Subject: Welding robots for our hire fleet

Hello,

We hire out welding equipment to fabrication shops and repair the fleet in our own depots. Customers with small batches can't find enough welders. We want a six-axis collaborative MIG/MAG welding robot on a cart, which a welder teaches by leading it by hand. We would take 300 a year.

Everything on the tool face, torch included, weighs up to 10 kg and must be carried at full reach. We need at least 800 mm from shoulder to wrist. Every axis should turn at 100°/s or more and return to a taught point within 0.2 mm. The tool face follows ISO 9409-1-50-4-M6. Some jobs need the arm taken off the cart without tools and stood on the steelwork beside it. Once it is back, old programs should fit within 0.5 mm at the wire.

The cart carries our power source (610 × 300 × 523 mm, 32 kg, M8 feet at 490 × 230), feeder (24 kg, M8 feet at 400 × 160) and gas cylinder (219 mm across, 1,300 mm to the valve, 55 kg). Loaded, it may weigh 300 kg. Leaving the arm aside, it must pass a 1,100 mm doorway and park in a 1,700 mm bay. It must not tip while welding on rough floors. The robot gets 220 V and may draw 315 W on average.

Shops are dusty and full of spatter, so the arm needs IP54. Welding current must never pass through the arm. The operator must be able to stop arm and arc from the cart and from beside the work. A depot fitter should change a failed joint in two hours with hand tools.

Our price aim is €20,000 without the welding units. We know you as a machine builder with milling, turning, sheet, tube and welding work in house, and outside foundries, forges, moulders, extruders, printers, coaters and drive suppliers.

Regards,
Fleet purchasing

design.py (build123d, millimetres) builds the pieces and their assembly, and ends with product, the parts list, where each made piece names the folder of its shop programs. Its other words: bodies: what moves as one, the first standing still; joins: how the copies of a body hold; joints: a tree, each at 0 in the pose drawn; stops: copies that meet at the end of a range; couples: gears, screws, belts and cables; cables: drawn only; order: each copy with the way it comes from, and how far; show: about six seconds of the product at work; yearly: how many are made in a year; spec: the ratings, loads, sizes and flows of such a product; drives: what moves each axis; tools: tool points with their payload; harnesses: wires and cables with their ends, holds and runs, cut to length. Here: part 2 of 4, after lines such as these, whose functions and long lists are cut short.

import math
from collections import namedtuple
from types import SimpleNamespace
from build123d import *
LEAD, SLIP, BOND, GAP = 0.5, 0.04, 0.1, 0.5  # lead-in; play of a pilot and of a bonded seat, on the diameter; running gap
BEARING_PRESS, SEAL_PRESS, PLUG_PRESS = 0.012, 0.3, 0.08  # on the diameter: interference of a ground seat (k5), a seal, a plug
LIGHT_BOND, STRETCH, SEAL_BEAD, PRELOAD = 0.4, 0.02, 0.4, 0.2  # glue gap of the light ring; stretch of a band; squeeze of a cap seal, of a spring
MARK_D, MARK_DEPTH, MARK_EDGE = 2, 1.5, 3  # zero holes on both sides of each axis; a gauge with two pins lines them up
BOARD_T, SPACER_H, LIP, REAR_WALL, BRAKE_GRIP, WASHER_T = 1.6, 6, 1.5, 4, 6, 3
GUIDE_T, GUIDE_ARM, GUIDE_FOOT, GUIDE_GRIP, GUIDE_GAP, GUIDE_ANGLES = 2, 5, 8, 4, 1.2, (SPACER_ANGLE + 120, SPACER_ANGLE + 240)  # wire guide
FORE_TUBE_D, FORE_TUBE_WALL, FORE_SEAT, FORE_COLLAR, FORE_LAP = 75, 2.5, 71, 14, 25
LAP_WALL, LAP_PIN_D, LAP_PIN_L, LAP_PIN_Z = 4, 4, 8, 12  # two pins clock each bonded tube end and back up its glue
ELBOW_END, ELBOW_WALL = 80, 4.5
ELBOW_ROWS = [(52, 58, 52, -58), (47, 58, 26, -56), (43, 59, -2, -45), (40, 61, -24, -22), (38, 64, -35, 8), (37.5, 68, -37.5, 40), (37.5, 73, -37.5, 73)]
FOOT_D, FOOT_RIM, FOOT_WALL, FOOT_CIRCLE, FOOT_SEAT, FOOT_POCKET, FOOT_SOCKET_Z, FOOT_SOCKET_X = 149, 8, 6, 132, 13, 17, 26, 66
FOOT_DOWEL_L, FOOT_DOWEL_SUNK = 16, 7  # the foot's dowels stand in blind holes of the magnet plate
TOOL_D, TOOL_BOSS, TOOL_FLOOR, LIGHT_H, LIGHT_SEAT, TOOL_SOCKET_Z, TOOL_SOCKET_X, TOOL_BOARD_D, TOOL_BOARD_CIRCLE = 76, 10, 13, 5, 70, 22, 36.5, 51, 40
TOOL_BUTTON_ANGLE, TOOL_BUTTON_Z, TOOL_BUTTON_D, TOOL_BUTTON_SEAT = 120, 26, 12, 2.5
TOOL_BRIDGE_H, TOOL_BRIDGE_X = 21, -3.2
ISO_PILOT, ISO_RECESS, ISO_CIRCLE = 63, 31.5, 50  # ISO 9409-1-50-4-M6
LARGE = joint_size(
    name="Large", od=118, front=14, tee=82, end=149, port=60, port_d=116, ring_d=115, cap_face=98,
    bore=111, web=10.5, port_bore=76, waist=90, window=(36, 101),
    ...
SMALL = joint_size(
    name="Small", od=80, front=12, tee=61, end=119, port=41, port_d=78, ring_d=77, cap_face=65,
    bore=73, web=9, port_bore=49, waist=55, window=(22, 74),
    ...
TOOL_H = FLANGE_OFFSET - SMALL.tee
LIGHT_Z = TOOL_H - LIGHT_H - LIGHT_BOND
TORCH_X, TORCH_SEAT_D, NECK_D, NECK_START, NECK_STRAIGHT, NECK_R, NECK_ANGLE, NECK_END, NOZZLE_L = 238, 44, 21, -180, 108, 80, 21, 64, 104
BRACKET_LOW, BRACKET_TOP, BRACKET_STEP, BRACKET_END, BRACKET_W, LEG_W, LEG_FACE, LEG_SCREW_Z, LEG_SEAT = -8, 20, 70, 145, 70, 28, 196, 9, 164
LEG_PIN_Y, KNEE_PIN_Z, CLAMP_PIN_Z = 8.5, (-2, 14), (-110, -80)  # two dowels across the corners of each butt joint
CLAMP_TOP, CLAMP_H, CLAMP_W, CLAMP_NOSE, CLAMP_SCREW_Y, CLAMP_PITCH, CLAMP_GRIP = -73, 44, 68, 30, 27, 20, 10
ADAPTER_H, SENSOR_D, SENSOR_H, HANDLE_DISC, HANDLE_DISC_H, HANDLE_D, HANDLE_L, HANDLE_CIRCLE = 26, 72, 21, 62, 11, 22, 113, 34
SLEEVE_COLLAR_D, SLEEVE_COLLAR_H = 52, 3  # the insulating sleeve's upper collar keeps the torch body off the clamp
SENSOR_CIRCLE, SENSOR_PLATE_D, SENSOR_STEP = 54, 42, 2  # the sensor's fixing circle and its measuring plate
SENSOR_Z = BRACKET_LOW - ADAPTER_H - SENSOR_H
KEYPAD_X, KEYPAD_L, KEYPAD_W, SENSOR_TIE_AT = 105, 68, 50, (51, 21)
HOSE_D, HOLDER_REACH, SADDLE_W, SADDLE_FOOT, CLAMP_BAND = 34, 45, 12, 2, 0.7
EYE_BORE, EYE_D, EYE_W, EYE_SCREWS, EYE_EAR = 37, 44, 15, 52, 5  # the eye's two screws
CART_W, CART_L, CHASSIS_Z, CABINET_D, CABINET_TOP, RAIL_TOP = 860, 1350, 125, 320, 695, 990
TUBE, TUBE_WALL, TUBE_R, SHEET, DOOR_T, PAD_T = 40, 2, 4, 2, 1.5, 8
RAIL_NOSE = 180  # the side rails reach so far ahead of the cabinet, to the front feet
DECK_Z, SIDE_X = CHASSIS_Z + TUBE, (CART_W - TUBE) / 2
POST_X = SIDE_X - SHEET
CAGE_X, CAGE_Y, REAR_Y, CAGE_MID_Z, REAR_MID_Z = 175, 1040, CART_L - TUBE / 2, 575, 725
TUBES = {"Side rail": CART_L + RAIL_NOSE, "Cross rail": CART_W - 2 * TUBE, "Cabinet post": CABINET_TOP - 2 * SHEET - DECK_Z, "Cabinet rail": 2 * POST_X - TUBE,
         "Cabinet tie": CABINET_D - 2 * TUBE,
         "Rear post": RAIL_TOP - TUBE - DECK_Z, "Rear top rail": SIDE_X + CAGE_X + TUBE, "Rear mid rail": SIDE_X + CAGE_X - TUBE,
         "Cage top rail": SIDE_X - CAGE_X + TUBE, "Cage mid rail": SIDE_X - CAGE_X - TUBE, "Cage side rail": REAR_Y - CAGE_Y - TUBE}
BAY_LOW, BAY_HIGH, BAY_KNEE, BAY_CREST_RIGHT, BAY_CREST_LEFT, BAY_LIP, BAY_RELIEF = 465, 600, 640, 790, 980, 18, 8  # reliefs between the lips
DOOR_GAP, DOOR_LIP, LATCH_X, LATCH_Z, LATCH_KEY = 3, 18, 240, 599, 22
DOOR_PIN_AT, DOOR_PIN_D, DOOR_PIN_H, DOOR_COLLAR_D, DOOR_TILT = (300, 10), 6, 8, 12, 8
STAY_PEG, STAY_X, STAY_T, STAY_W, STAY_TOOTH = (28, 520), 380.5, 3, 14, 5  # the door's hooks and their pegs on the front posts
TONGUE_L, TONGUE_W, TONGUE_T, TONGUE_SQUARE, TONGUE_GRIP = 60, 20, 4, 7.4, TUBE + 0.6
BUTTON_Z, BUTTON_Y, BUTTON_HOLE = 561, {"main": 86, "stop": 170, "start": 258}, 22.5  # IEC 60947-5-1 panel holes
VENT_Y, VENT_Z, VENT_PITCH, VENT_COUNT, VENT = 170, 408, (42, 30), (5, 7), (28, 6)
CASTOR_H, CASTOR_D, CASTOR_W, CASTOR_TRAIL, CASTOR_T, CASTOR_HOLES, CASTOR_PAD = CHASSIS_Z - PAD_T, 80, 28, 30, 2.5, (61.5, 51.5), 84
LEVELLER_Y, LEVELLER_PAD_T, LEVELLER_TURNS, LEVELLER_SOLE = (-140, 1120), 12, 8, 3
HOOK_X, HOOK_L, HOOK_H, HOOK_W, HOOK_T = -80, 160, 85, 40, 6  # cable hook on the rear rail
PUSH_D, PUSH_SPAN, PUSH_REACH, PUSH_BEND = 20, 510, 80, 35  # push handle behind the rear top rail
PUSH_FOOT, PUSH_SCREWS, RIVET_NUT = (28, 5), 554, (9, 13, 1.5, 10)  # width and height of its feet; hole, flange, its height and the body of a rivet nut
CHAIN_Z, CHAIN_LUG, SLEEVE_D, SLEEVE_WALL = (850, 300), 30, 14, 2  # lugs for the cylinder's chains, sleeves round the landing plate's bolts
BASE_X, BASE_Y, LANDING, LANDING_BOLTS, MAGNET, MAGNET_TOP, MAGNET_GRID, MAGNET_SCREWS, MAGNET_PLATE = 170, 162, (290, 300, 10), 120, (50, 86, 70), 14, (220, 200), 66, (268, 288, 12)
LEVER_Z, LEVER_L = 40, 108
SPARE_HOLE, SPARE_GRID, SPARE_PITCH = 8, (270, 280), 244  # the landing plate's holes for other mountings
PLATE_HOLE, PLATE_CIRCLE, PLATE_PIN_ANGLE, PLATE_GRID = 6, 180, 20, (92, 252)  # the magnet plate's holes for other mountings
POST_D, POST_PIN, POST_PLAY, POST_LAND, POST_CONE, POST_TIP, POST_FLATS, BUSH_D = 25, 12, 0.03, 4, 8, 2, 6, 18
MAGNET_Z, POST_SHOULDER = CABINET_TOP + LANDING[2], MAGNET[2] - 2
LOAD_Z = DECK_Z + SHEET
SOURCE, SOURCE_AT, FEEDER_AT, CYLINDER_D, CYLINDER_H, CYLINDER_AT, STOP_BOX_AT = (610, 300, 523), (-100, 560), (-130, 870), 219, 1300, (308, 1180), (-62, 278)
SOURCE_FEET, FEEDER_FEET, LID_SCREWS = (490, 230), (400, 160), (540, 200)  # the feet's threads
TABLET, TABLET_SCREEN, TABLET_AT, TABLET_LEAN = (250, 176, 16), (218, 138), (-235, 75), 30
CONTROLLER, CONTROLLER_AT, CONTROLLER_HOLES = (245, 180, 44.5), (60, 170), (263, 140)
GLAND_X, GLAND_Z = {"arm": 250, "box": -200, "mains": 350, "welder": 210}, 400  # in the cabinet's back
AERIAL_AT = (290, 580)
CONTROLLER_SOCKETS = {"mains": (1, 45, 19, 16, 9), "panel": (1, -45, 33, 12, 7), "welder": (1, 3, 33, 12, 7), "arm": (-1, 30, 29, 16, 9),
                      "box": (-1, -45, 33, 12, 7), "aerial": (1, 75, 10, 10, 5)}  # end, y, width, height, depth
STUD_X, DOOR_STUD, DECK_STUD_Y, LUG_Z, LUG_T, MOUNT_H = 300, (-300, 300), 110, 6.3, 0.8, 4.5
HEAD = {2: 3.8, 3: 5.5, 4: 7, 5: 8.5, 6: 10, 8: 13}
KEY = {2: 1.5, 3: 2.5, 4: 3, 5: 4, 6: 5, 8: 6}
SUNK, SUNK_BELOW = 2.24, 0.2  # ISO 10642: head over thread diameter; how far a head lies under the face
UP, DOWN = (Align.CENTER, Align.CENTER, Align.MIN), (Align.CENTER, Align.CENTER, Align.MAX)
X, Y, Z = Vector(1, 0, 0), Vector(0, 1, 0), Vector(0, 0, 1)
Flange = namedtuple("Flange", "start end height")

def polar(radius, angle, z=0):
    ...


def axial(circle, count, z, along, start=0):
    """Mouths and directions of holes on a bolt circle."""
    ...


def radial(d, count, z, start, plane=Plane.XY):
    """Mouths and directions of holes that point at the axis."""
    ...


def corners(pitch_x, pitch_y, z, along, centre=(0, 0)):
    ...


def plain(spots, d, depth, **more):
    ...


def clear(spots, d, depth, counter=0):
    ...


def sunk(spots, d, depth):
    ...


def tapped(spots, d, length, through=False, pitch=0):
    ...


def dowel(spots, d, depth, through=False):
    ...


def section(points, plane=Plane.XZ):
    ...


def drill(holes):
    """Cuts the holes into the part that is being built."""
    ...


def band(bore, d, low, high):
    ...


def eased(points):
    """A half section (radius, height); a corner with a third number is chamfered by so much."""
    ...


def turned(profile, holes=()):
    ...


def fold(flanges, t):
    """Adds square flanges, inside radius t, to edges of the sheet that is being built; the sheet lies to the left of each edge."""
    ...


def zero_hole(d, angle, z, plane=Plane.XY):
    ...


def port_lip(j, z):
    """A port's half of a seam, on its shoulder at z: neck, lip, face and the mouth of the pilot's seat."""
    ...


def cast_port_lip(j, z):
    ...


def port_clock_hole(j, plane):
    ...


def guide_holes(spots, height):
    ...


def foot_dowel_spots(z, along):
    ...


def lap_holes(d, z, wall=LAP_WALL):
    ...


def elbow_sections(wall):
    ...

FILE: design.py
def elbow_port_profile():
    start = ELBOW_ROWS[0][0]
    return eased([(LARGE.port_d / 2 - ELBOW_WALL, start), (LARGE.port_d / 2, start), (LARGE.port_d / 2, LARGE.port), *cast_port_lip(LARGE, LARGE.port),
                  (LARGE.port_bore / 2, LARGE.port - ELBOW_WALL)])


def elbow_lap_profile():
    start, lap = ELBOW_ROWS[-1][1], (FORE_SEAT - BOND) / 2
    return eased([(FORE_TUBE_D / 2 - ELBOW_WALL, start), (FORE_TUBE_D / 2, start), (FORE_TUBE_D / 2, ELBOW_END), (lap, ELBOW_END),
                  (lap, ELBOW_END + FORE_LAP, LEAD), (lap - LAP_WALL, ELBOW_END + FORE_LAP), (lap - LAP_WALL, ELBOW_END - 3)])


ELBOW_PORT = Plane((LARGE.port, 0, 0), x_dir=Z, z_dir=X)
ELBOW_HOLES = port_clock_hole(LARGE, ELBOW_PORT) + lap_holes(FORE_SEAT, ELBOW_END + LAP_PIN_Z) + zero_hole(LARGE.port_d, 0, -MARK_EDGE, ELBOW_PORT)


def make_elbow_bend():
    with BuildPart() as bend:
        loft(elbow_sections(0))
        loft(elbow_sections(ELBOW_WALL), mode=Mode.SUBTRACT)
        revolve(section([(x, r) for r, x in elbow_port_profile()]), Axis.X)
        revolve(section(elbow_lap_profile()), Axis.Z)
        drill(ELBOW_HOLES)
    return bend.part


def tool_flange_profile():
    return eased([(0, 6), (ISO_RECESS / 2, 6), (ISO_RECESS / 2, 0, LEAD), (ISO_PILOT / 2, 0, LEAD), (ISO_PILOT / 2, TOOL_BOSS), (TOOL_D / 2, TOOL_BOSS, 2),
                  (TOOL_D / 2, LIGHT_Z),
                  (LIGHT_SEAT / 2, LIGHT_Z), (LIGHT_SEAT / 2, TOOL_H), *port_lip(SMALL, TOOL_H), (SMALL.pilot_d / 2, TOOL_FLOOR), (0, TOOL_FLOOR)])


def tool_board_spots(z):
    return axial(TOOL_BOARD_CIRCLE, 2, z, -Z, 90)


TOOL_SOCKET = Plane((TOOL_SOCKET_X, 0, TOOL_SOCKET_Z), x_dir=Z, z_dir=X)
TOOL_BUTTON = Plane(polar(TOOL_D / 2 - TOOL_BUTTON_SEAT, TOOL_BUTTON_ANGLE, TOOL_BUTTON_Z), x_dir=Z, z_dir=polar(1, TOOL_BUTTON_ANGLE))
TOOL_BUTTON_HOLE = tapped([(TOOL_BUTTON.origin, -TOOL_BUTTON.z_dir)], 8, 10.5, through=True, pitch=0.75)
TOOL_FLANGE_HOLES = (tapped(axial(ISO_CIRCLE, 4, 0, Z, 45), 6, 7.5) + dowel(axial(ISO_CIRCLE, 1, 0, Z), 6, 7) + tapped(tool_board_spots(TOOL_FLOOR), 3, 7)
                     + port_clock_hole(SMALL, Plane.XY.offset(TOOL_H)) + zero_hole(TOOL_D, 270, LIGHT_Z - MARK_EDGE)
                     + plain(radial(LIGHT_SEAT, 8, TOOL_H - LIGHT_H / 2, 22.5), 3, 9.5) + tapped([(TOOL_SOCKET.origin, -X)], 12, 11.5, through=True, pitch=1))
TOOL_BOARD_Z = TOOL_FLOOR + SPACER_H
TOOL_BRIDGE_Z = TOOL_BOARD_Z + BOARD_T + TOOL_BRIDGE_H
TOOL_BRIDGE_HOLES = guide_holes(tool_board_spots(TOOL_BRIDGE_Z), TOOL_BRIDGE_H)


def make_tool_flange():
    with BuildPart() as flange:
        revolve(section(tool_flange_profile()), Axis.Z)
        with BuildSketch(TOOL_SOCKET):  # spot face for the socket
            Circle(8)
        extrude(amount=3, mode=Mode.SUBTRACT)
        with BuildSketch(TOOL_BUTTON):
            Circle(TOOL_BUTTON_D / 2 + GAP)
        extrude(amount=3, mode=Mode.SUBTRACT)
        drill(TOOL_FLANGE_HOLES + TOOL_BUTTON_HOLE)
    return flange.part


def make_tool_button():
    r = TOOL_BUTTON_D / 2
    return turned(eased([(0, -8), (4, -8), (4, 0), (r, 0), (r, 3, 0.6), (r - 1.5, 3), (r - 1.5, 1.5), (r - 2, 1.5), (r - 2, 3.5, 0.4), (0, 3.5)]))


def make_tool_wire_bridge():
    """The bus is tied to its bar, under the mouth of the last cable tube."""
    with BuildPart() as bridge:
        with Locations(*[h.at for h in TOOL_BRIDGE_HOLES]):
            Cylinder(GUIDE_FOOT / 2, TOOL_BRIDGE_H, align=DOWN)
        with Locations((TOOL_BRIDGE_X, 0, TOOL_BRIDGE_Z)):
            Box(3, TOOL_BOARD_CIRCLE, GUIDE_ARM, align=DOWN)
        drill(TOOL_BRIDGE_HOLES)
    return bridge.part


def make_light_ring():
    return turned(band(LIGHT_SEAT + LIGHT_BOND, TOOL_D, 0, LIGHT_H))


def make_tool_board():
    with BuildPart() as board:
        with BuildSketch():
            Circle(TOOL_BOARD_D / 2)
            with Locations((16, 0)):  # room for the socket's leads
                Rectangle(TOOL_BOARD_D, TOOL_BOARD_D, align=(Align.MIN, Align.CENTER), mode=Mode.SUBTRACT)
        extrude(amount=BOARD_T)
        drill(plain(tool_board_spots(BOARD_T), 3.2, BOARD_T))
    return board.part


# ---------------------------------------------------------------- torch mount and guiding handle
def leg_pin_holes(x, heights, along):
    return dowel([(Vector(x, side * LEG_PIN_Y, z), along) for side, z in zip((-1, 1), heights)], 6, 8)


BRACKET_HOLES = (clear(axial(ISO_CIRCLE, 4, BRACKET_LOW, Z, 45), 6, -BRACKET_LOW) + dowel(axial(ISO_CIRCLE, 1, BRACKET_LOW, Z), 6, -BRACKET_LOW, through=True)
                 + tapped([(Vector(BRACKET_END, 0, LEG_SCREW_Z), -X)], 8, 19) + leg_pin_holes(BRACKET_END, KNEE_PIN_Z, -X))


def bracket_outline():
    with BuildSketch(Plane.XY.offset(BRACKET_LOW)) as outline:
        with BuildLine():
            side = [(0, ISO_PILOT / 2), (BRACKET_STEP + 2, BRACKET_W / 2), (BRACKET_END - 22, BRACKET_W / 2), (BRACKET_END, LEG_W / 2)]
            FilletPolyline(*side, radius=30)
            FilletPolyline(*[(x, -y) for x, y in side], radius=30)
            Line(side[-1], (BRACKET_END, -LEG_W / 2))
            CenterArc((0, 0), ISO_PILOT / 2, 90, 180)
        make_face()
    return outline.sketch


def make_bracket_plate():
    with BuildPart() as plate:
        extrude(bracket_outline(), BRACKET_TOP - BRACKET_LOW, dir=Z)
        Box(2 * BRACKET_STEP, 2 * BRACKET_W, BRACKET_TOP, align=UP, mode=Mode.SUBTRACT)
        Hole(ISO_RECESS / 2)
        drill(BRACKET_HOLES)
    return plate.part


def clamp_spots(x, ys, along):
    return [(Vector(x, y, CLAMP_TOP - CLAMP_H / 2 + side * CLAMP_PITCH / 2), along) for y in ys for side in (-1, 1)]


LEG_BACK = LEG_FACE - 18
LEG_KNEE_HOLE = clear([(Vector(LEG_FACE - 10, 0, LEG_SCREW_Z), -X)], 8, LEG_FACE - 10 - BRACKET_END, counter=LEG_FACE - 10 - LEG_SEAT)
LEG_CLAMP_HOLES = clear(clamp_spots(LEG_BACK, [0], X), 6, LEG_FACE - LEG_BACK, counter=7)
LEG_HOLES = LEG_KNEE_HOLE + LEG_CLAMP_HOLES + leg_pin_holes(BRACKET_END, KNEE_PIN_Z, X) + leg_pin_holes(LEG_FACE, CLAMP_PIN_Z, -X)


def leg_outline():
    low = CLAMP_TOP - CLAMP_H
    with BuildSketch(Plane.XZ) as outline:
        with BuildLine():
            Polyline((BRACKET_END, BRACKET_LOW), (BRACKET_END, BRACKET_TOP + 2), (LEG_SEAT + 4, BRACKET_TOP + 2), (LEG_FACE - 9, -2), (LEG_FACE, CLAMP_TOP),
                     (LEG_FACE, low), (LEG_BACK, low), (LEG_BACK, CLAMP_TOP))
            RadiusArc((LEG_BACK, CLAMP_TOP), (BRACKET_END, BRACKET_LOW), -82)
        make_face()
    return outline.sketch


def make_bracket_leg():
    with BuildPart() as leg:
        extrude(leg_outline(), LEG_W / 2, both=True)
        drill(LEG_HOLES)
    return leg.part


CLAMP_YS = (-CLAMP_SCREW_Y, CLAMP_SCREW_Y)
CLAMP_BODY_HOLES = tapped(clamp_spots(LEG_FACE, [0], X), 6, 11) + tapped(clamp_spots(TORCH_X - GAP, CLAMP_YS, -X), 5, 11) + leg_pin_holes(LEG_FACE, CLAMP_PIN_Z, X)
CLAMP_CAP_HOLES = clear(clamp_spots(TORCH_X + CLAMP_NOSE, CLAMP_YS, -X), 5, CLAMP_NOSE - GAP, counter=CLAMP_NOSE - GAP - CLAMP_GRIP)
CLAMP_BODY_SIDE = [(TORCH_X - GAP, CLAMP_W / 2), (TORCH_X - 20, CLAMP_W / 2), (LEG_FACE, LEG_W / 2)]
CLAMP_CAP_SIDE = [(TORCH_X + GAP, CLAMP_W / 2), (TORCH_X + 12, CLAMP_W / 2), (TORCH_X + CLAMP_NOSE, LEG_W / 2)]


def clamp_outline(side):
    with BuildSketch(Plane.XY.offset(CLAMP_TOP)) as outline:
        with BuildLine():
            Polyline(*side, *[(x, -y) for x, y in reversed(side)], close=True)
        make_face()
        with Locations((TORCH_X, 0)):
            Circle(TORCH_SEAT_D / 2, mode=Mode.SUBTRACT)
    return outline.sketch


def make_clamp_half(side, holes):
    with BuildPart() as half:
        extrude(clamp_outline(side), CLAMP_H, dir=-Z)
        drill(holes)
    return half.part


def adapter_profile():
    low, pilot = BRACKET_LOW - ADAPTER_H, (ISO_RECESS - SLIP) / 2
    return eased([(12, low), (ISO_PILOT / 2, low, LEAD), (ISO_PILOT / 2, BRACKET_LOW, LEAD), (pilot, BRACKET_LOW), (pilot, 5, LEAD), (12, 5)])


ADAPTER_SCREW_HOLES = clear(axial(ISO_CIRCLE, 4, BRACKET_LOW - ADAPTER_H, Z, 45), 6, ADAPTER_H, counter=15)
ADAPTER_HOLES = ADAPTER_SCREW_HOLES + tapped(axial(SENSOR_CIRCLE, 4, BRACKET_LOW - ADAPTER_H, Z), 4, 11)
SENSOR_SCREW_HOLES = clear(axial(SENSOR_CIRCLE, 4, SENSOR_Z + SENSOR_STEP, Z), 4, SENSOR_H - SENSOR_STEP, counter=7)
SENSOR_THREADS = tapped(axial(HANDLE_CIRCLE, 4, SENSOR_Z, Z, 45), 4, 8)
HANDLE_HOLES = clear(axial(HANDLE_CIRCLE, 4, SENSOR_Z - HANDLE_DISC_H, Z, 45), 4, HANDLE_DISC_H, counter=5)
HANDLE_BOLT_HOLE = sunk([(Z * SENSOR_Z, -Z)], 6, HANDLE_DISC_H)
GRIP_TOP = SENSOR_Z - HANDLE_DISC_H + 2
GRIP_HOLES = tapped([(Z * GRIP_TOP, -Z)], 6, 14)


def make_sensor_adapter():
    return turned(adapter_profile(), ADAPTER_HOLES)


def handle_disc_profile():
    low = SENSOR_Z - HANDLE_DISC_H
    return eased([(0, GRIP_TOP), ((HANDLE_D + BOND) / 2, GRIP_TOP), ((HANDLE_D + BOND) / 2, low, LEAD), (HANDLE_DISC / 2, low, 1),
                  (HANDLE_DISC / 2, SENSOR_Z, LEAD), (0, SENSOR_Z)])


def make_handle_disc():
    return turned(handle_disc_profile(), HANDLE_HOLES + HANDLE_BOLT_HOLE)


def handle_profile():
    r = HANDLE_D / 2
    return eased([(0, SENSOR_Z - HANDLE_L), (r, SENSOR_Z - HANDLE_L, 2), (r, GRIP_TOP, LEAD), (0, GRIP_TOP)])


def make_guiding_handle():
    return turned(handle_profile(), GRIP_HOLES)


def make_force_sensor():
    """The fixed flange. The measuring plate stands in its well and touches it only through the gauged stem."""
    low, top, well = SENSOR_Z + SENSOR_STEP, SENSOR_Z + SENSOR_H, SENSOR_PLATE_D / 2 + 1
    return turned(eased([(0, top - 5), (well, top - 5), (well, low), (SENSOR_D / 2, low, 3), (SENSOR_D / 2, top, 2), (0, top)]), SENSOR_SCREW_HOLES)


def make_sensor_plate():
    r, root = SENSOR_PLATE_D / 2, SENSOR_Z + SENSOR_H - 5
    return turned(eased([(0, SENSOR_Z), (r, SENSOR_Z, LEAD), (r, root - 4), (6, root - 4), (6, root), (0, root)]), SENSOR_THREADS)


def make_keypad():
    with BuildPart() as keypad:
        with BuildSketch():
            RectangleRounded(KEYPAD_L, KEYPAD_W, 18)
        extrude(amount=1.5)
        with GridLocations(16, 20, 3, 2):
            Cylinder(5.5, 2.2, align=UP)
    return keypad.part


def make_round_socket(thread, length, nose):
    """Panel socket: its thread points to -z, its nose takes the plug."""
    with BuildPart() as socket:
        Cylinder(thread / 2, length, align=DOWN)
        with BuildSketch():
            RegularPolygon(0.65 * thread, 6)
        extrude(amount=3)
        Cylinder(nose / 2, 10, align=UP)
    return socket.part


def make_tool_plug():
    with BuildPart() as plug:
        revolve(section(eased([(0, 10), (6, 10), (6, 3.5), (7.5, 3.5), (7.5, 24, 2), (0, 24)])), Axis.Z)
        revolve(section([(0, 17), (0, 23.5), (26, 23.5), (40, 21), (40, 17)]), Axis((0, 0, 17), X))
    return plug.part


def make_arm_plug():
    return turned(eased([(0, 10), (11.5, 10), (11.5, 3.5), (13.5, 3.5), (13.5, 22, 1), (11, 22), (11, 42), (7, 54), (0, 54)]))


# ---------------------------------------------------------------- torch, about its own axis
NECK_TIP = Plane((NECK_R * (math.cos(math.radians(NECK_ANGLE)) - 1), 0, NECK_START - NECK_STRAIGHT - NECK_R * math.sin(math.radians(NECK_ANGLE))), x_dir=Y,
                 z_dir=(-Z).rotate(Axis.Y, NECK_ANGLE)).offset(NECK_END)
TORCH_PROFILES = {
    "body": [(4, NECK_START), (19, NECK_START), (19, CLAMP_TOP + SLEEVE_COLLAR_H), (23, CLAMP_TOP + SLEEVE_COLLAR_H), (23, -56), (4, -56)],
    "sleeve": [(19, -121), (27, -121), (27, CLAMP_TOP - CLAMP_H), (TORCH_SEAT_D / 2, CLAMP_TOP - CLAMP_H), (TORCH_SEAT_D / 2, CLAMP_TOP),
               *band(38, SLEEVE_COLLAR_D, CLAMP_TOP, CLAMP_TOP + SLEEVE_COLLAR_H)[1:]],
    "nut": eased([(19, -121), (32, -121, 2), (32, -166, 4), (21, -170), (20, NECK_START), (19, NECK_START)]),
    "boot": eased([(4, -56), (25, -56), (32, -28), (32, -16), (26.5, 44), (24, 46), (25.5, 92, 2), (20, 92), (20, 121, 1), (4, 121)]),
    "nozzle": eased([(NECK_D / 2, 0), (18, 0, 4), (18, 62), (12, NOZZLE_L), (9.5, NOZZLE_L), (15, 60), (15, 20), (NECK_D / 2, 20)]),
    "tip": [(0, 20), (8, 20), (8, 60), (4, 64), (4, NOZZLE_L - 4), (0.6, NOZZLE_L), (0.6, NOZZLE_L + 12), (0, NOZZLE_L + 12)],
}


def make_torch_neck():
    with BuildPart() as neck:
        with BuildLine():
            straight = Line((0, 0, NECK_START), (0, 0, NECK_START - NECK_STRAIGHT))
            bend = TangentArc(straight @ 1, NECK_TIP.offset(-NECK_END).origin, tangent=-Z)
            Line(bend @ 1, NECK_TIP.offset(20).origin)
        with BuildSketch(Plane.XY.offset(NECK_START)):
            Circle(NECK_D / 2)
            Circle(4, mode=Mode.SUBTRACT)
        sweep()
        revolve(section(band(8, 27, NECK_START - 22, NECK_START)), Axis.Z)
    return neck.part


def band_outline(d, out):
    """The way of a band round a tube and over the foot of its saddle."""
    with BuildSketch() as outline:
        with BuildLine():
            foot = Line((d / 2 + SADDLE_FOOT, -SADDLE_W / 2), (d / 2 + SADDLE_FOOT, SADDLE_W / 2))
            leaves = math.degrees(math.atan2((foot @ 1).Y, (foot @ 1).X) + math.acos(d / 2 / (foot @ 1).length))
            wrap = CenterArc((0, 0), d / 2, leaves, 360 - 2 * leaves)
            Line(foot @ 1, wrap @ 0)
            Line(wrap @ 1, foot @ 0)
        make_face()
        if out:
            offset(amount=out)
    return outline.sketch


def make_band_clamp(d):
    with BuildPart() as clamp:
        extrude(band_outline(d, CLAMP_BAND), 5, both=True)
        with Locations((0, -d / 2 - 4)):  # worm
            Cylinder(4, 20, rotation=(0, 90, 0))
            Box(14, 8, 6)
        extrude(band_outline(d, 0), 5, both=True, mode=Mode.SUBTRACT)
    return clamp.part


def eye_spots(x):
    return [(Vector(x, side * EYE_SCREWS / 2, 0), -X) for side in (-1, 1)]


def eye_threads(d):
    return tapped(eye_spots(d / 2 + HOLDER_REACH), 3, EYE_EAR, through=True)


EYE_CAP_HOLES = clear(eye_spots(EYE_EAR), 3, EYE_EAR)


def half_eye():
    with BuildSketch() as half:
        Circle(EYE_D / 2)
        RectangleRounded(2 * EYE_EAR, EYE_SCREWS + 8, 1)
        Circle(EYE_BORE / 2, mode=Mode.SUBTRACT)
        Rectangle(EYE_D, 2 * EYE_D, align=(Align.MIN, Align.CENTER), mode=Mode.INTERSECT)
    return half.sketch


def make_hose_holder(d):
    """Saddle with a slot for the band, and half an eye: the torch hose is laid in, and the cap screwed over it."""
    with BuildPart() as holder:
        with BuildSketch():
            Rectangle(d / 2 + HOLDER_REACH - EYE_BORE / 2 - 1, SADDLE_W, align=(Align.MIN, Align.CENTER))
            with Locations((d / 2 + HOLDER_REACH, 0)):
                add(half_eye(), rotation=180)
            Circle(d / 2, mode=Mode.SUBTRACT)
        extrude(amount=EYE_W / 2, both=True)
        with Locations((d / 2 + SADDLE_FOOT + 0.5, 0)):
            Box(1, SADDLE_W, 10.2, mode=Mode.SUBTRACT)
        drill(eye_threads(d))
    return holder.part


def make_hose_holder_cap():
    with BuildPart() as cap:
        extrude(half_eye(), EYE_W / 2, both=True)
        drill(EYE_CAP_HOLES)
    return cap.part


# ---------------------------------------------------------------- magnet base
MAGNET_AT = [at for at, _ in corners(*MAGNET_GRID, 0, Z)]
LANDING_BOLT_HOLES = sunk(corners(LANDING_BOLTS, LANDING_BOLTS, LANDING[2], -Z), 8, LANDING[2])
# A round and a relieved post, between the magnets, find two bushes from 5 mm aside and keep the base from twisting when J1 brakes
LANDING_POST_HOLES = sunk(axial(MAGNET_GRID[0], 2, 0, Z), 8, LANDING[2])
POST_THREADS = tapped([(Vector(), Z)], 8, 18)
LANDING_HOLES = (LANDING_BOLT_HOLES + LANDING_POST_HOLES
                 + plain(corners(*SPARE_GRID, LANDING[2], -Z) + axial(SPARE_PITCH, 2, LANDING[2], -Z, 90), SPARE_HOLE, LANDING[2]))
MAGNET_THREADS = tapped(axial(MAGNET_SCREWS, 2, MAGNET[2], -Z, 90), 6, 10)
MAGNET_SCREW_HOLES = clear([(at + spot, -Z) for at in MAGNET_AT for spot, _ in axial(MAGNET_SCREWS, 2, MAGNET_PLATE[2], -Z, 90)], 6, MAGNET_PLATE[2])
MAGNET_PLATE_HOLES = (MAGNET_SCREW_HOLES + tapped(axial(FOOT_CIRCLE, 4, MAGNET_PLATE[2], -Z, 45), 8, MAGNET_PLATE[2], through=True)
                      + dowel(foot_dowel_spots(MAGNET_PLATE[2], -Z), 8, FOOT_DOWEL_SUNK)
                      + dowel(axial(MAGNET_GRID[0], 2, MAGNET_PLATE[2], -Z), BUSH_D, MAGNET_PLATE[2], through=True)
                      + plain(axial(PLATE_CIRCLE, 4, MAGNET_PLATE[2], -Z, 45) + axial(PLATE_CIRCLE, 2, MAGNET_PLATE[2], -Z, PLATE_PIN_ANGLE)
                              + corners(*PLATE_GRID, MAGNET_PLATE[2], -Z), PLATE_HOLE, MAGNET_PLATE[2]))


def make_plate(length, width, t, holes=()):
    with BuildPart() as plate:
        with BuildSketch():
            RectangleRounded(length, width, 4)
        extrude(amount=t)
        drill(holes)
    return plate.part


def make_landing_plate():
    return make_plate(*LANDING, LANDING_HOLES)


def post_profile():
    pin, land = (POST_PIN - POST_PLAY) / 2, MAGNET[2] + POST_LAND
    return eased([(0, 0), (POST_D / 2, 0, LEAD), (POST_D / 2, POST_SHOULDER, 2), (pin, POST_SHOULDER), (pin, land), (POST_TIP / 2, land + POST_CONE),
                  (0, land + POST_CONE)])


def make_post(relieved):
    with BuildPart() as post:
        revolve(section(post_profile()), Axis.Z)
        if relieved:  # it bears across the line of the posts only
            with Locations((0, 0, POST_SHOULDER)), PolarLocations(POST_FLATS / 2, 2):
                Box(POST_D, POST_D, POST_D, align=(Align.MIN, Align.CENTER, Align.MIN), mode=Mode.SUBTRACT)
        drill(POST_THREADS)
    return post.part


def make_magnet_plate():
    with BuildPart() as plate:
        with BuildSketch():
            RectangleRounded(*MAGNET_PLATE[:2], 12)
            with GridLocations(MAGNET_PLATE[0], MAGNET_GRID[1], 2, 2):  # the levers' spindles pass here
                SlotOverall(84, 36, mode=Mode.SUBTRACT)
        extrude(amount=MAGNET_PLATE[2])
        drill(MAGNET_PLATE_HOLES)
    return plate.part


def make_magnet_body():
    with BuildPart() as body:
        Box(*MAGNET[:2], MAGNET[2] - MAGNET_TOP, align=UP)
        chamfer(body.edges().filter_by(Axis.Z), 7)
        with GridLocations(16, MAGNET[1], 2, 2):  # flutes between the pole shoes
            Cylinder(2.5, MAGNET[2], align=UP, mode=Mode.SUBTRACT)
    return body.part


def make_magnet_top():
    with BuildPart() as top:
        with BuildSketch(Plane.XY.offset(MAGNET[2])):
            RectangleRounded(*MAGNET[:2], 9)
        extrude(amount=-MAGNET_TOP)
        drill(MAGNET_THREADS + plain([(Z * (MAGNET[2] - MAGNET_TOP), Z)], 16.1, MAGNET_TOP, counter=(22.2, 4.1)))
    return top.part


def make_magnet_lever():
    with BuildPart() as lever:
        revolve(section(eased([(0, 0.1 - MAGNET_TOP), (11, 0.1 - MAGNET_TOP), (11, 4 - MAGNET_TOP), (8, 4 - MAGNET_TOP), (8, 0.1), (13, 0.1), (13, 20, 3),
                               (4, 20), (4, LEVER_Z - 16), (0, LEVER_Z - 16)])), Axis.Z)
        with Locations((0, 0, LEVER_Z)):
            Torus(16, 5, rotation=(90, 0, 0))  # lifting eye
        revolve(section(eased([(-32, LEVER_Z), (-32, LEVER_Z + 7, 2), (40, LEVER_Z + 7), (42, LEVER_Z + 9), (LEVER_L, LEVER_Z + 9, 3), (LEVER_L, LEVER_Z)])),
                Axis((0, 0, LEVER_Z), X))
    return lever.part


# ---------------------------------------------------------------- cart
CASTOR_PAD_HOLES = tapped(corners(*CASTOR_HOLES, PAD_T, -Z), 6, PAD_T, through=True)
LEVELLER_PAD_HOLES = tapped([(Z * LEVELLER_PAD_T, -Z)], 12, LEVELLER_PAD_T, through=True)
CASTOR_SCREW_HOLES = clear(corners(*CASTOR_HOLES, -CASTOR_T, Z), 6, CASTOR_T)
# Tubes lie along z. Where one lies level, its +y face is the underside; each closed one has a vent there
TUBE_HOLES = {name: plain([(Vector(0, TUBE / 2, length / 2), -Y)], 4, TUBE_WALL) for name, length in TUBES.items()}
TUBE_HOLES["Side rail"] = plain([(Vector(0, TUBE / 2, y + RAIL_NOSE), -Y) for y in LEVELLER_Y], 14, TUBE_WALL)
TUBE_HOLES["Rear top rail"] += plain([(Vector(-TUBE / 2, 0, (TUBES["Rear top rail"] + side * PUSH_SCREWS) / 2), X) for side in (-1, 1)], RIVET_NUT[0], TUBE_WALL)

TUBE_HOLES["Cabinet tie"] = plain([(Vector(0, TUBE / 2, BASE_Y - TUBE + side * LANDING_BOLTS / 2), -Y) for side in (-1, 1)], SLEEVE_D, TUBE)


def make_tube(name):
    with BuildPart() as tube:
        with BuildSketch():
            RectangleRounded(TUBE, TUBE, TUBE_R)
            RectangleRounded(TUBE - 2 * TUBE_WALL, TUBE - 2 * TUBE_WALL, TUBE_R - TUBE_WALL, mode=Mode.SUBTRACT)
        extrude(amount=TUBES[name])
        drill(TUBE_HOLES[name])
    return tube.part


def make_castor_pad():
    return make_plate(CASTOR_PAD, CASTOR_PAD, PAD_T, CASTOR_PAD_HOLES)


def make_leveller_pad():
    return make_plate(TUBE - 2 * TUBE_R, 70, LEVELLER_PAD_T, LEVELLER_PAD_HOLES)


def make_door_stop():
    return make_plate(60, DOOR_LIP, PAD_T)


def make_chain_lug():
    return make_plate(CHAIN_LUG, CHAIN_LUG, PAD_T, plain([(Z * PAD_T, -Z)], 12, PAD_T))


def make_bolt_sleeve():
    return turned(band(SLEEVE_D - 2 * SLEEVE_WALL, SLEEVE_D, 0, TUBE))


def door_pin_profile():
    seat = DOOR_GAP + GAP
    return eased([(0, 0), (DOOR_COLLAR_D / 2, 0), (DOOR_COLLAR_D / 2, seat), (DOOR_PIN_D / 2, seat), (DOOR_PIN_D / 2, seat + DOOR_PIN_H, 1.5),
                  (0, seat + DOOR_PIN_H)])


def make_door_pin():
    return turned(door_pin_profile())


HOOD_HALF = CART_W / 2 - 2 * SHEET
HOOD_FLANGES = [Flange((HOOD_HALF, 0), (HOOD_HALF, CABINET_D), CABINET_TOP - DECK_Z), Flange((-HOOD_HALF, CABINET_D), (-HOOD_HALF, 0), CABINET_TOP - DECK_Z)]


def make_hood():
    """Top and both sides of the cabinet, lying on its top."""
    with BuildPart() as hood:
        Box(2 * HOOD_HALF, CABINET_D, SHEET, align=(Align.CENTER, Align.MIN, Align.MIN))
        drill(plain(corners(LANDING_BOLTS, LANDING_BOLTS, 0, Z, (-BASE_X, BASE_Y)), 10, SHEET))
        fold(HOOD_FLANGES, SHEET)
        with BuildSketch(Plane.YZ), Locations((VENT_Y, CABINET_TOP - VENT_Z)), GridLocations(*VENT_PITCH, *VENT_COUNT):
            SlotOverall(*VENT)
        extrude(amount=CART_W, both=True, mode=Mode.SUBTRACT)
        drill(plain([(Vector(-CART_W / 2, y, CABINET_TOP - BUTTON_Z), X) for y in BUTTON_Y.values()], BUTTON_HOLE, SHEET))
    return hood.part


def make_cabinet_back():
    with BuildPart() as back:
        with BuildSketch():
            Rectangle(2 * POST_X, CABINET_TOP - TUBE / 2 - LOAD_Z, align=(Align.CENTER, Align.MIN))
            with Locations(*[(x, GLAND_Z - LOAD_Z) for x in GLAND_X.values()], (AERIAL_AT[0], AERIAL_AT[1] - LOAD_Z)):
                Circle(8.2, mode=Mode.SUBTRACT)
        extrude(amount=SHEET)
    return back.part


DECK_HOLES = plain(corners(*CONTROLLER_HOLES, SHEET, -Z, CONTROLLER_AT), 5.4, SHEET)  # for self-clinching nuts M4
SOURCE_THREADS, FEEDER_THREADS = (tapped(corners(*feet, 0, Z), 8, 15) for feet in (SOURCE_FEET, FEEDER_FEET))
DECK_BOLT_HOLES = clear(corners(*SOURCE_FEET, 0, Z, SOURCE_AT) + corners(*FEEDER_FEET, 0, Z, FEEDER_AT), 8, SHEET)


def make_deck():
    with BuildPart() as deck:
        with BuildSketch():
            side = [(POST_X - TUBE / 2 - 5, TUBE - 10), (POST_X - TUBE / 2 - 5, CABINET_D + 5), (SIDE_X, CABINET_D + 5), (SIDE_X, REAR_Y)]
            Polygon(*side, *[(-x, y) for x, y in reversed(side)], align=None)
            with Locations((SIDE_X, CAGE_Y), (CAGE_X, CAGE_Y), (CAGE_X, REAR_Y), (-SIDE_X, REAR_Y)):
                Rectangle(TUBE + 10, TUBE + 10, mode=Mode.SUBTRACT)
        extrude(amount=SHEET)
        drill(DECK_HOLES + DECK_BOLT_HOLES)
    return deck.part


def bay_outline(side):
    """A bay side as seen from inside the bay; side is 1 on the right and -1 on the left."""
    crest, end = (BAY_CREST_RIGHT, CAGE_Y - TUBE / 2) if side > 0 else (BAY_CREST_LEFT, REAR_Y - TUBE / 2)
    low, high = BAY_LOW - 2 * SHEET, BAY_HIGH - 2 * SHEET
    points = [(CABINET_D, DECK_Z), (end, DECK_Z), (end, high), (crest, high), (BAY_KNEE, low), (CABINET_D, low)]
    return points if side < 0 else [(-y, z) for y, z in points[1::-1] + points[:1:-1]]


def bay_flanges(side):
    """A lip on each of the three upper edges; the upright ones lie against the posts without one."""
    points = [Vector(p) for p in bay_outline(side)]
    return [Flange(a + (b - a).normalized() * BAY_RELIEF, b - (b - a).normalized() * BAY_RELIEF, BAY_LIP) for a, b in zip(points[2:], points[3:])]


def make_bay_side(side):
    with BuildPart() as panel:
        extrude(section(bay_outline(side), Plane.XY), SHEET, dir=Z)
        fold(bay_flanges(side), SHEET)
    return panel.part


DOOR_HALF, DOOR_LOW, DOOR_HIGH = POST_X - TUBE / 2 - DOOR_GAP, DECK_Z + DOOR_GAP + GAP, CABINET_TOP - SHEET - TUBE - DOOR_GAP
DOOR_FACE = [Vector(sx * (DOOR_HALF - 2 * DOOR_T), z) for sx, z in ((-1, DOOR_LOW + 2 * DOOR_T), (1, DOOR_LOW + 2 * DOOR_T), (1, DOOR_HIGH - 2 * DOOR_T),
                                                                    (-1, DOOR_HIGH - 2 * DOOR_T))]
DOOR_FLANGES = [Flange(a, b, DOOR_LIP) for a, b in zip(DOOR_FACE, DOOR_FACE[1:] + DOOR_FACE[:1])]


def make_door():
    with BuildPart() as door:
        extrude(section(DOOR_FACE, Plane.XY), DOOR_T, dir=Z)
        with BuildSketch(), Locations((-LATCH_X, LATCH_Z), (LATCH_X, LATCH_Z)):
            SlotOverall(82.4, 24.4)
        extrude(amount=DOOR_T, mode=Mode.SUBTRACT)
        fold(DOOR_FLANGES, DOOR_T)
        drill(plain([(Vector(side * DOOR_PIN_AT[0], DOOR_LOW, DOOR_PIN_AT[1]), Y) for side in (-1, 1)], DOOR_PIN_D + 2, DOOR_T))
    return door.part


DOOR_HEEL = Axis((0, DOOR_PIN_AT[1] - DOOR_COLLAR_D / 2, DOOR_LOW), X)


def make_door_stay():
    """Reaches back from the door over its peg; the tooth meets the peg when the door has tipped, and clears it when the door is lifted."""
    peg = DOOR_HEEL.position + (Vector(0, *STAY_PEG) - DOOR_HEEL.position).rotate(Axis.X, -DOOR_TILT)
    tooth, low, tip = peg.Y + DOOR_PIN_D / 2, STAY_PEG[1] + DOOR_PIN_D, round(peg.Z) - STAY_TOOTH
    with BuildPart() as stay:
        extrude(section(eased([(DOOR_T, low), (tooth, low), (tooth, tip), (tooth + STAY_W, tip, 6), (tooth + STAY_W, low + STAY_W, 4), (DOOR_T, low + STAY_W)]),
                        Plane.XY), STAY_T, dir=Z)
    return stay.part


CABLE_HOOK = (HOOK_L, HOOK_H, HOOK_W, HOOK_T)


def hook_flanges(length, height, width, t):
    return [Flange((-width / 2, -length), (width / 2, -length), height)]


def make_hook(length, height, width, t):
    with BuildPart() as hook:
        Box(width, length, t, align=(Align.CENTER, Align.MAX, Align.MIN))
        fold(hook_flanges(length, height, width, t), t)
    return hook.part


# ---------------------------------------------------------------- cart: bought units
def make_tube_plug():
    with BuildPart() as plug:
        with BuildSketch():
            RectangleRounded(TUBE, TUBE, TUBE_R)
        extrude(amount=2)
        with BuildSketch():  # its ribs as the tube bends them
            RectangleRounded(TUBE - 2 * TUBE_WALL + PLUG_PRESS, TUBE - 2 * TUBE_WALL + PLUG_PRESS, TUBE_R)
            Rectangle(TUBE - 9, TUBE - 9, mode=Mode.SUBTRACT)
        extrude(amount=-12)
    return plug.part


PUSH_HOLES = clear(axial(PUSH_SCREWS, 2, PUSH_FOOT[1], -Z), 6, PUSH_FOOT[1])


def make_push_handle():
    x, (width, height) = PUSH_SPAN / 2, PUSH_FOOT
    with BuildPart() as handle:
        with BuildLine(Plane.XZ):
            FilletPolyline((-x, height), (-x, PUSH_REACH), (x, PUSH_REACH), (x, height), radius=PUSH_BEND)
        with BuildSketch(Plane((-x, 0, height))):
            Circle(PUSH_D / 2)
        sweep()
        with BuildSketch(), GridLocations((PUSH_SPAN + PUSH_SCREWS) / 2, 0, 2, 1):
            SlotCenterToCenter((PUSH_SCREWS - PUSH_SPAN) / 2, width)
        extrude(amount=height)
        drill(PUSH_HOLES)
    return handle.part


def make_rivet_nut():
    hole, flange, height, body = RIVET_NUT  # without the bulge that setting raises behind the wall
    return turned([(3, -body), (hole / 2, -body), (hole / 2, 0), (flange / 2, 0), (flange / 2, height), (3, height)])


def make_castor_plate():
    with BuildPart() as plate:
        with BuildSketch():
            RectangleRounded(77, 67, 6)
        extrude(amount=-CASTOR_T)
        revolve(section([(0, -CASTOR_T), (19, -CASTOR_T), (23, -8), (5, -8), (5, -16.1), (8, -16.1), (8, -18), (0, -18)]), Axis.Z)  # ball race and king pin
        drill(CASTOR_SCREW_HOLES)
    return plate.part


CASTOR_AXLE = Vector(-CASTOR_TRAIL, 0, CASTOR_D / 2 - CASTOR_H)


def make_castor_fork(brake):
    with BuildPart() as fork:
        extrude(section([(24, -13), (-42, -13), (CASTOR_AXLE.X - 12, CASTOR_AXLE.Z - 6), (CASTOR_AXLE.X, CASTOR_AXLE.Z - 12),
                         (CASTOR_AXLE.X + 11, CASTOR_AXLE.Z - 6), (24, -24)]), CASTOR_W / 2 + 5, both=True)
        with Locations((0, 0, -16)):
            Box(2 * CASTOR_D, CASTOR_W + 5, CASTOR_H, align=DOWN, mode=Mode.SUBTRACT)
        revolve(section(band(10.1, 50, -14, -8.05)), Axis.Z)
        Cylinder(5.05, 17, align=DOWN, mode=Mode.SUBTRACT)
        with Locations(CASTOR_AXLE):
            Cylinder(4, CASTOR_W + 12, rotation=(90, 0, 0))
        if brake:  # pedal
            extrude(section([(-38, -13), (-62, -17), (-92, -27), (-91, -30), (-61, -20), (-38, -16)]), CASTOR_W / 2, both=True)
    return fork.part


def make_castor_wheel():
    half = [(4.05, CASTOR_W / 2 + 2.3), (9, CASTOR_W / 2 + 2.3), (10, 6), (27, 6), (29, CASTOR_W / 2), (CASTOR_D / 2, CASTOR_W / 2, 4)]
    return turned(eased(half + [(r, -z, *edge) for r, z, *edge in reversed(half)]))


def make_levelling_foot():
    return turned(eased([(0, LEVELLER_SOLE), (40, LEVELLER_SOLE, 1), (40, 8), (14, 24), (10, 24), (10, 30), (0, 30)]))


def make_levelling_stem():
    with BuildPart() as stem:
        with BuildSketch(Plane.XY.offset(30)):
            RegularPolygon(9.5, 6)
        extrude(amount=8)
        with Locations((0, 0, 30)):
            Cylinder(6, 110, align=UP)
    return stem.part


def make_latch_case():
    with BuildPart() as case:
        with BuildSketch():
            SlotOverall(92, 32)
        extrude(amount=4)
        chamfer(case.edges().group_by(Axis.Z)[-1], 1.5)
        with BuildSketch():
            SlotOverall(82, 24)
        extrude(amount=-16)
        with BuildSketch(Plane.XY.offset(-DOOR_T)):  # spring barbs behind the door
            Rectangle(20, 25.6)
        extrude(amount=-2, taper=15)
        with BuildSketch(Plane.XY.offset(4)):  # finger recess
            SlotOverall(74, 20)
        extrude(amount=-2, mode=Mode.SUBTRACT)
        with Locations((LATCH_KEY, 0)):
            Hole(5.05)
    return case.part


LATCH_THREADS = tapped([(Z * -(TONGUE_GRIP + TONGUE_T), Z)], 5, 12)


def make_latch_tongue():
    with BuildPart() as tongue:
        with BuildSketch():
            SlotCenterPoint((0, TONGUE_L / 2), (0, TONGUE_L), TONGUE_W)
            Rectangle(TONGUE_SQUARE, TONGUE_SQUARE, mode=Mode.SUBTRACT)
        extrude(amount=TONGUE_T)
    return tongue.part


def make_latch_cam():
    with BuildPart() as cam:
        revolve(section([(0, 4.5), (7.5, 4.5), (7.5, 2.05), (5, 2.05), (5, -16.05), (7, -16.05), (7, -TONGUE_GRIP), (0, -TONGUE_GRIP)]), Axis.Z)
        with BuildSketch(Plane.XY.offset(-TONGUE_GRIP)):
            RectangleRounded(TONGUE_SQUARE - 0.4, TONGUE_SQUARE - 0.4, 0.5)
        extrude(amount=0.2 - TONGUE_T)
        drill(LATCH_THREADS)
        with Locations((0, 0, 4.5)):
            Box(2, 9, 3, mode=Mode.SUBTRACT)
    return cam.part


def make_switch_body():
    return turned(eased([(0, -38), (10, -38), (10, -14), (11, -14), (11, 0), (15, 0), (15, 10, 1), (11.05, 10), (11.05, 2), (0, 2)]))


SWITCH_HEADS = {"start": eased([(0, 6), (11, 6), (11, 16, 2), (0, 16)]), "stop": eased([(0, 6), (11, 6), (11, 20), (20, 22), (20, 30, 2), (0, 33)])}


def make_switch_knob():
    with BuildPart() as knob:
        revolve(section(band(0, 22, 2, 13)), Axis.Z)
        with BuildSketch(Plane.XY.offset(13)):
            SlotOverall(28, 8)
        extrude(amount=12)
    return knob.part


def make_nut(d, across, height, locking=0):
    """ISO 4032, or ISO 7040 with its height over the nylon ring."""
    with BuildPart() as nut:
        with BuildSketch():
            RegularPolygon(across / 2, 6, major_radius=False)
        extrude(amount=height)
        if locking:
            revolve(section([(0, height), (0.47 * across, height), (0.4 * across, locking), (0, locking)]), Axis.Z)
        Hole(d / 2)
    return nut.part


def make_gland():
    with BuildPart() as gland:
        revolve(section([(0, -8), (8, -8), (8, 0), (7.6, 0), (7.6, 5.5), (10.6, 5.5), (10.6, 19), (7.6, 25), (0, 25)]), Axis.Z)
        with BuildSketch():
            RegularPolygon(9.5, 6, major_radius=False)
        extrude(amount=3.5)
        Hole(4.6)
    return gland.part


def make_weld_stud():
    return turned(eased([(0, 0), (3.25, 0), (3.25, 1, 0.25), (2.25, 1), (2.25, 2), (2.5, 2), (2.5, 16, LEAD), (0, 16)]))


def make_stop_box():
    with BuildPart() as box:
        Box(136, 60, 46, align=UP)
        fillet(box.edges().filter_by(Axis.Z), 10)
        fillet(box.edges().group_by(Axis.Z)[-1], 4)
        with Locations((-28, 0, 46)), GridLocations(22, 0, 3, 1):
            Cylinder(7, 2, align=UP)
    return box.part


def make_aerial():
    return turned(eased([(0, -12), (8, -12), (8, 0), (23, 0), (23, 15, 5), (0, 15)]))


TABLET_FACE = Plane((Vector(0, 0, TABLET[1] / 2 + 3) - Y * TABLET[2]).rotate(Axis.X, -TABLET_LEAN), X, (-Y).rotate(Axis.X, -TABLET_LEAN))


def make_tablet():
    """In its case, with corner guards and the stand folded out."""
    with BuildPart() as tablet:
        with BuildSketch(TABLET_FACE):
            RectangleRounded(TABLET[0] - 6, TABLET[1] - 6, 12)
            with GridLocations(TABLET[0] - 44, TABLET[1] - 44, 2, 2):
                RectangleRounded(44, 44, 14)
        extrude(amount=-TABLET[2])
        with BuildSketch(TABLET_FACE):
            RectangleRounded(*TABLET_SCREEN, 3)
        extrude(amount=-3, mode=Mode.SUBTRACT)
        with BuildSketch(Plane.YZ):
            Polygon((-6, 0), (120, 0), (60, 112), align=None)
            Polygon((4, 4), (113, 4), (60, 103), align=None, mode=Mode.SUBTRACT)
        extrude(amount=TABLET[0] / 4, both=True)
    return tablet.part


def make_tablet_screen():
    with BuildPart() as screen:
        with BuildSketch(TABLET_FACE.offset(-3)):
            RectangleRounded(*TABLET_SCREEN, 3)
        extrude(amount=1.5)
    return screen.part


CONTROLLER_SCREW_HOLES = clear(corners(*CONTROLLER_HOLES, SHEET, -Z), 4, SHEET)


def controller_socket(kind):
    end, y = CONTROLLER_SOCKETS[kind][:2]
    return Plane((end * CONTROLLER[0] / 2, y, CONTROLLER[2] / 2), Y, X * end)


def make_tie_mount():
    with BuildPart() as mount:
        Box(19, 19, 1.5, align=UP)
        Box(9, 9, MOUNT_H, align=UP)
        with Locations((0, 0, 1.5)):
            Box(4, 9, 1.5, align=UP, mode=Mode.SUBTRACT)
    return mount.part


def make_controller():
    with BuildPart() as controller:
        Box(*CONTROLLER, align=UP)
        Box(CONTROLLER_HOLES[0] + 16, CONTROLLER[1], SHEET, align=UP)
        drill(CONTROLLER_SCREW_HOLES)
        for kind, sizes in CONTROLLER_SOCKETS.items():
            with Locations(controller_socket(kind)):
                Box(*sizes[2:], align=DOWN, mode=Mode.SUBTRACT)
                with GridLocations(7, 0, 3, 1):  # contacts
                    Box(2, 4, sizes[-1], align=DOWN)
    return controller.part


def make_power_source():
    with BuildPart() as source:
        with Locations((0, 0, 20)):
            Box(SOURCE[0] - 10, SOURCE[1] - 10, SOURCE[2] - 75, align=UP)
        fillet(source.edges().filter_by(Axis.Z), 20)
        with GridLocations(*SOURCE_FEET, 2, 2):
            Cylinder(20, 20, align=UP)
        drill(SOURCE_THREADS)
        with Locations(Plane.YZ.offset(SOURCE[0] / 2 - 5)):  # front: knobs, welding sockets, air slots
            with Locations((0, 400), (0, 90)), GridLocations(130, 0, 2, 1):
                Cylinder(18, 16, align=UP)
            with Locations((0, 240)), GridLocations(0, 26, 1, 7):
                Box(200, 10, 12, mode=Mode.SUBTRACT)
    return source.part


def make_power_source_lid():
    with BuildPart() as lid:
        with Locations((0, 0, SOURCE[2])):
            Box(*SOURCE[:2], 55, align=DOWN)
        fillet(lid.edges().filter_by(Axis.X).group_by(Axis.Z)[-1], 40)
    return lid.part


def make_lid_screw():
    with BuildPart() as head:
        revolve(section(eased([(0, 0), (7, 0), (7, 6, 2), (0, 6)])), Axis.Z)
        with BuildSketch(Plane.XY.offset(6)):
            RegularPolygon(2.5, 6, major_radius=False)
        extrude(amount=-3, mode=Mode.SUBTRACT)
    return head.part


def make_lifting_eye():
    with BuildPart() as eye:
        Cylinder(13, 10, align=UP)
        with Locations((0, 0, 28)):
            Torus(19, 5.5, rotation=(90, 0, 0))
    return eye.part


def make_wire_feeder():
    with BuildPart() as feeder:
        Box(480, 210, 20, align=UP)
        with Locations((160, 0, 20)):
            Box(160, 210, 220, align=UP)
        with Locations((-85, -70, 20)):  # the spool comes off toward the open rear
            Box(60, 12, 250, align=UP)
        with Locations((-85, -6, 235)):
            Cylinder(26, 128, rotation=(90, 0, 0))
        with Locations((-85, 0, 235)), GridLocations(0, 112, 1, 2):  # the hub's flange and nut
            Cylinder(40, 10, rotation=(90, 0, 0))
        drill(FEEDER_THREADS)
    return feeder.part


def make_wire_spool():
    return turned([(26, -51), (150, -51), (150, -46), (135, -46), (135, 46), (150, 46), (150, 51), (26, 51)])


def make_gas_cylinder():
    r = CYLINDER_D / 2
    with BuildPart() as cylinder:
        with BuildSketch(Plane.XZ):
            with BuildLine():
                Polyline((38, CYLINDER_H - 20), (38, CYLINDER_H), (0, CYLINDER_H), (0, 0), (r - 8, 0), (r, 8), (r, CYLINDER_H - 125))
                TangentArc((r, CYLINDER_H - 125), (38, CYLINDER_H - 20), tangent=(0, 1))
            make_face()
        revolve(axis=Axis.Z)
    return cylinder.part


def make_cylinder_valve():
    return turned(eased([(0, 0), (42, 0), (42, 30, 6), (20, 36), (20, 95), (30, 95), (30, 118, 4), (0, 118)]))


def make_regulator():
    """Regulator with its gauge and flow tube, on the valve's side outlet."""
    with BuildPart() as regulator:
        revolve(section([(20, 0), (20, 14), (42, 14), (42, 8), (125, 8), (125, 0)]), Axis.X)
        with Locations((72, 0, 0), (72, 0, 62)):
            Cylinder(28, 36, rotation=(90, 0, 0))
        with Locations((72, -18, 62)):  # the dial lies behind its bezel
            Cylinder(24, 6, rotation=(90, 0, 0), mode=Mode.SUBTRACT)
        with Locations((72, 0, 30)):
            Cylinder(6, 20)
        with Locations((118, 0, -35)):
            Cylinder(11, 160, align=UP)
    return regulator.part


def make_screw(d, length, countersunk=False):
    """ISO 4762, or ISO 10642 if countersunk."""
    head = [(0, 0), (SUNK * d / 2, 0), (d / 2, (1 - SUNK) * d / 2)] if countersunk else [(0, d), (HEAD[d] / 2, d), (HEAD[d] / 2, 0), (d / 2, 0)]
    with BuildPart() as screw:
        revolve(section([*head, (d / 2, -length), (0, -length)]), Axis.Z)
        with BuildSketch(Plane.XY.offset(head[0][1])):
            RegularPolygon(KEY[d] * (0.4 if countersunk else 0.5), 6, major_radius=False)
        extrude(amount=-0.45 * d, mode=Mode.SUBTRACT)
    return screw.part


def make_set_screw(d, length):
    with BuildPart() as screw:
        revolve(section(eased([(0, -length), (d / 2, -length, d / 8), (d / 2, 0), (0, 0)])), Axis.Z)
        with BuildSketch():
            RegularPolygon(d / 4, 6)
        extrude(amount=-d / 2, mode=Mode.SUBTRACT)
    return screw.part


# ---------------------------------------------------------------- parts list
WHITE, CART_WHITE, BLUE, RED, BLACK, ALU = "#e4e4e2 paint", "#e6e8e8 paint", "#0a62a8 paint", "#d2301e plastic", "black plastic", "anodised aluminium"
A356, AL5052, AL6061, AL7075 = "aluminium A356", "aluminium 5052-H32", "aluminium 6061-T6", "aluminium 7075-T6"
S235, S355, DC01, C45 = "mild steel S235", "structural steel S355", "steel DC01", "steel C45"
THIN_BEARING_GRAMS = {6808: 32, 6702: 3.4, 679: 2}
PIECES, MAKERS, PLACES, BODIES, JOINS = {}, {}, {}, {"cart": []}, []


def made(name, material, finish, make, *sizes):
    PIECES[name], MAKERS[name] = {"folder": name.lower().replace(" ", "_"), "material": material, "finish": finish}, (make, sizes)


def bought(name, what, material, finish, grams, make, *sizes, **more):
    PIECES[name], MAKERS[name] = {"bought": what, "material": material, "finish": finish, "grams": grams, **more}, (make, sizes)


def standard(name, what, finish, make, *sizes):
    PIECES[name], MAKERS[name] = {"bought": what, "finish": finish}, (make, sizes)


def thread(d, pitch, start, end, male=True):
    return [{"male": male, "d": d, "pitch": pitch, "from": [0, 0, start], "to": [0, 0, end]}]
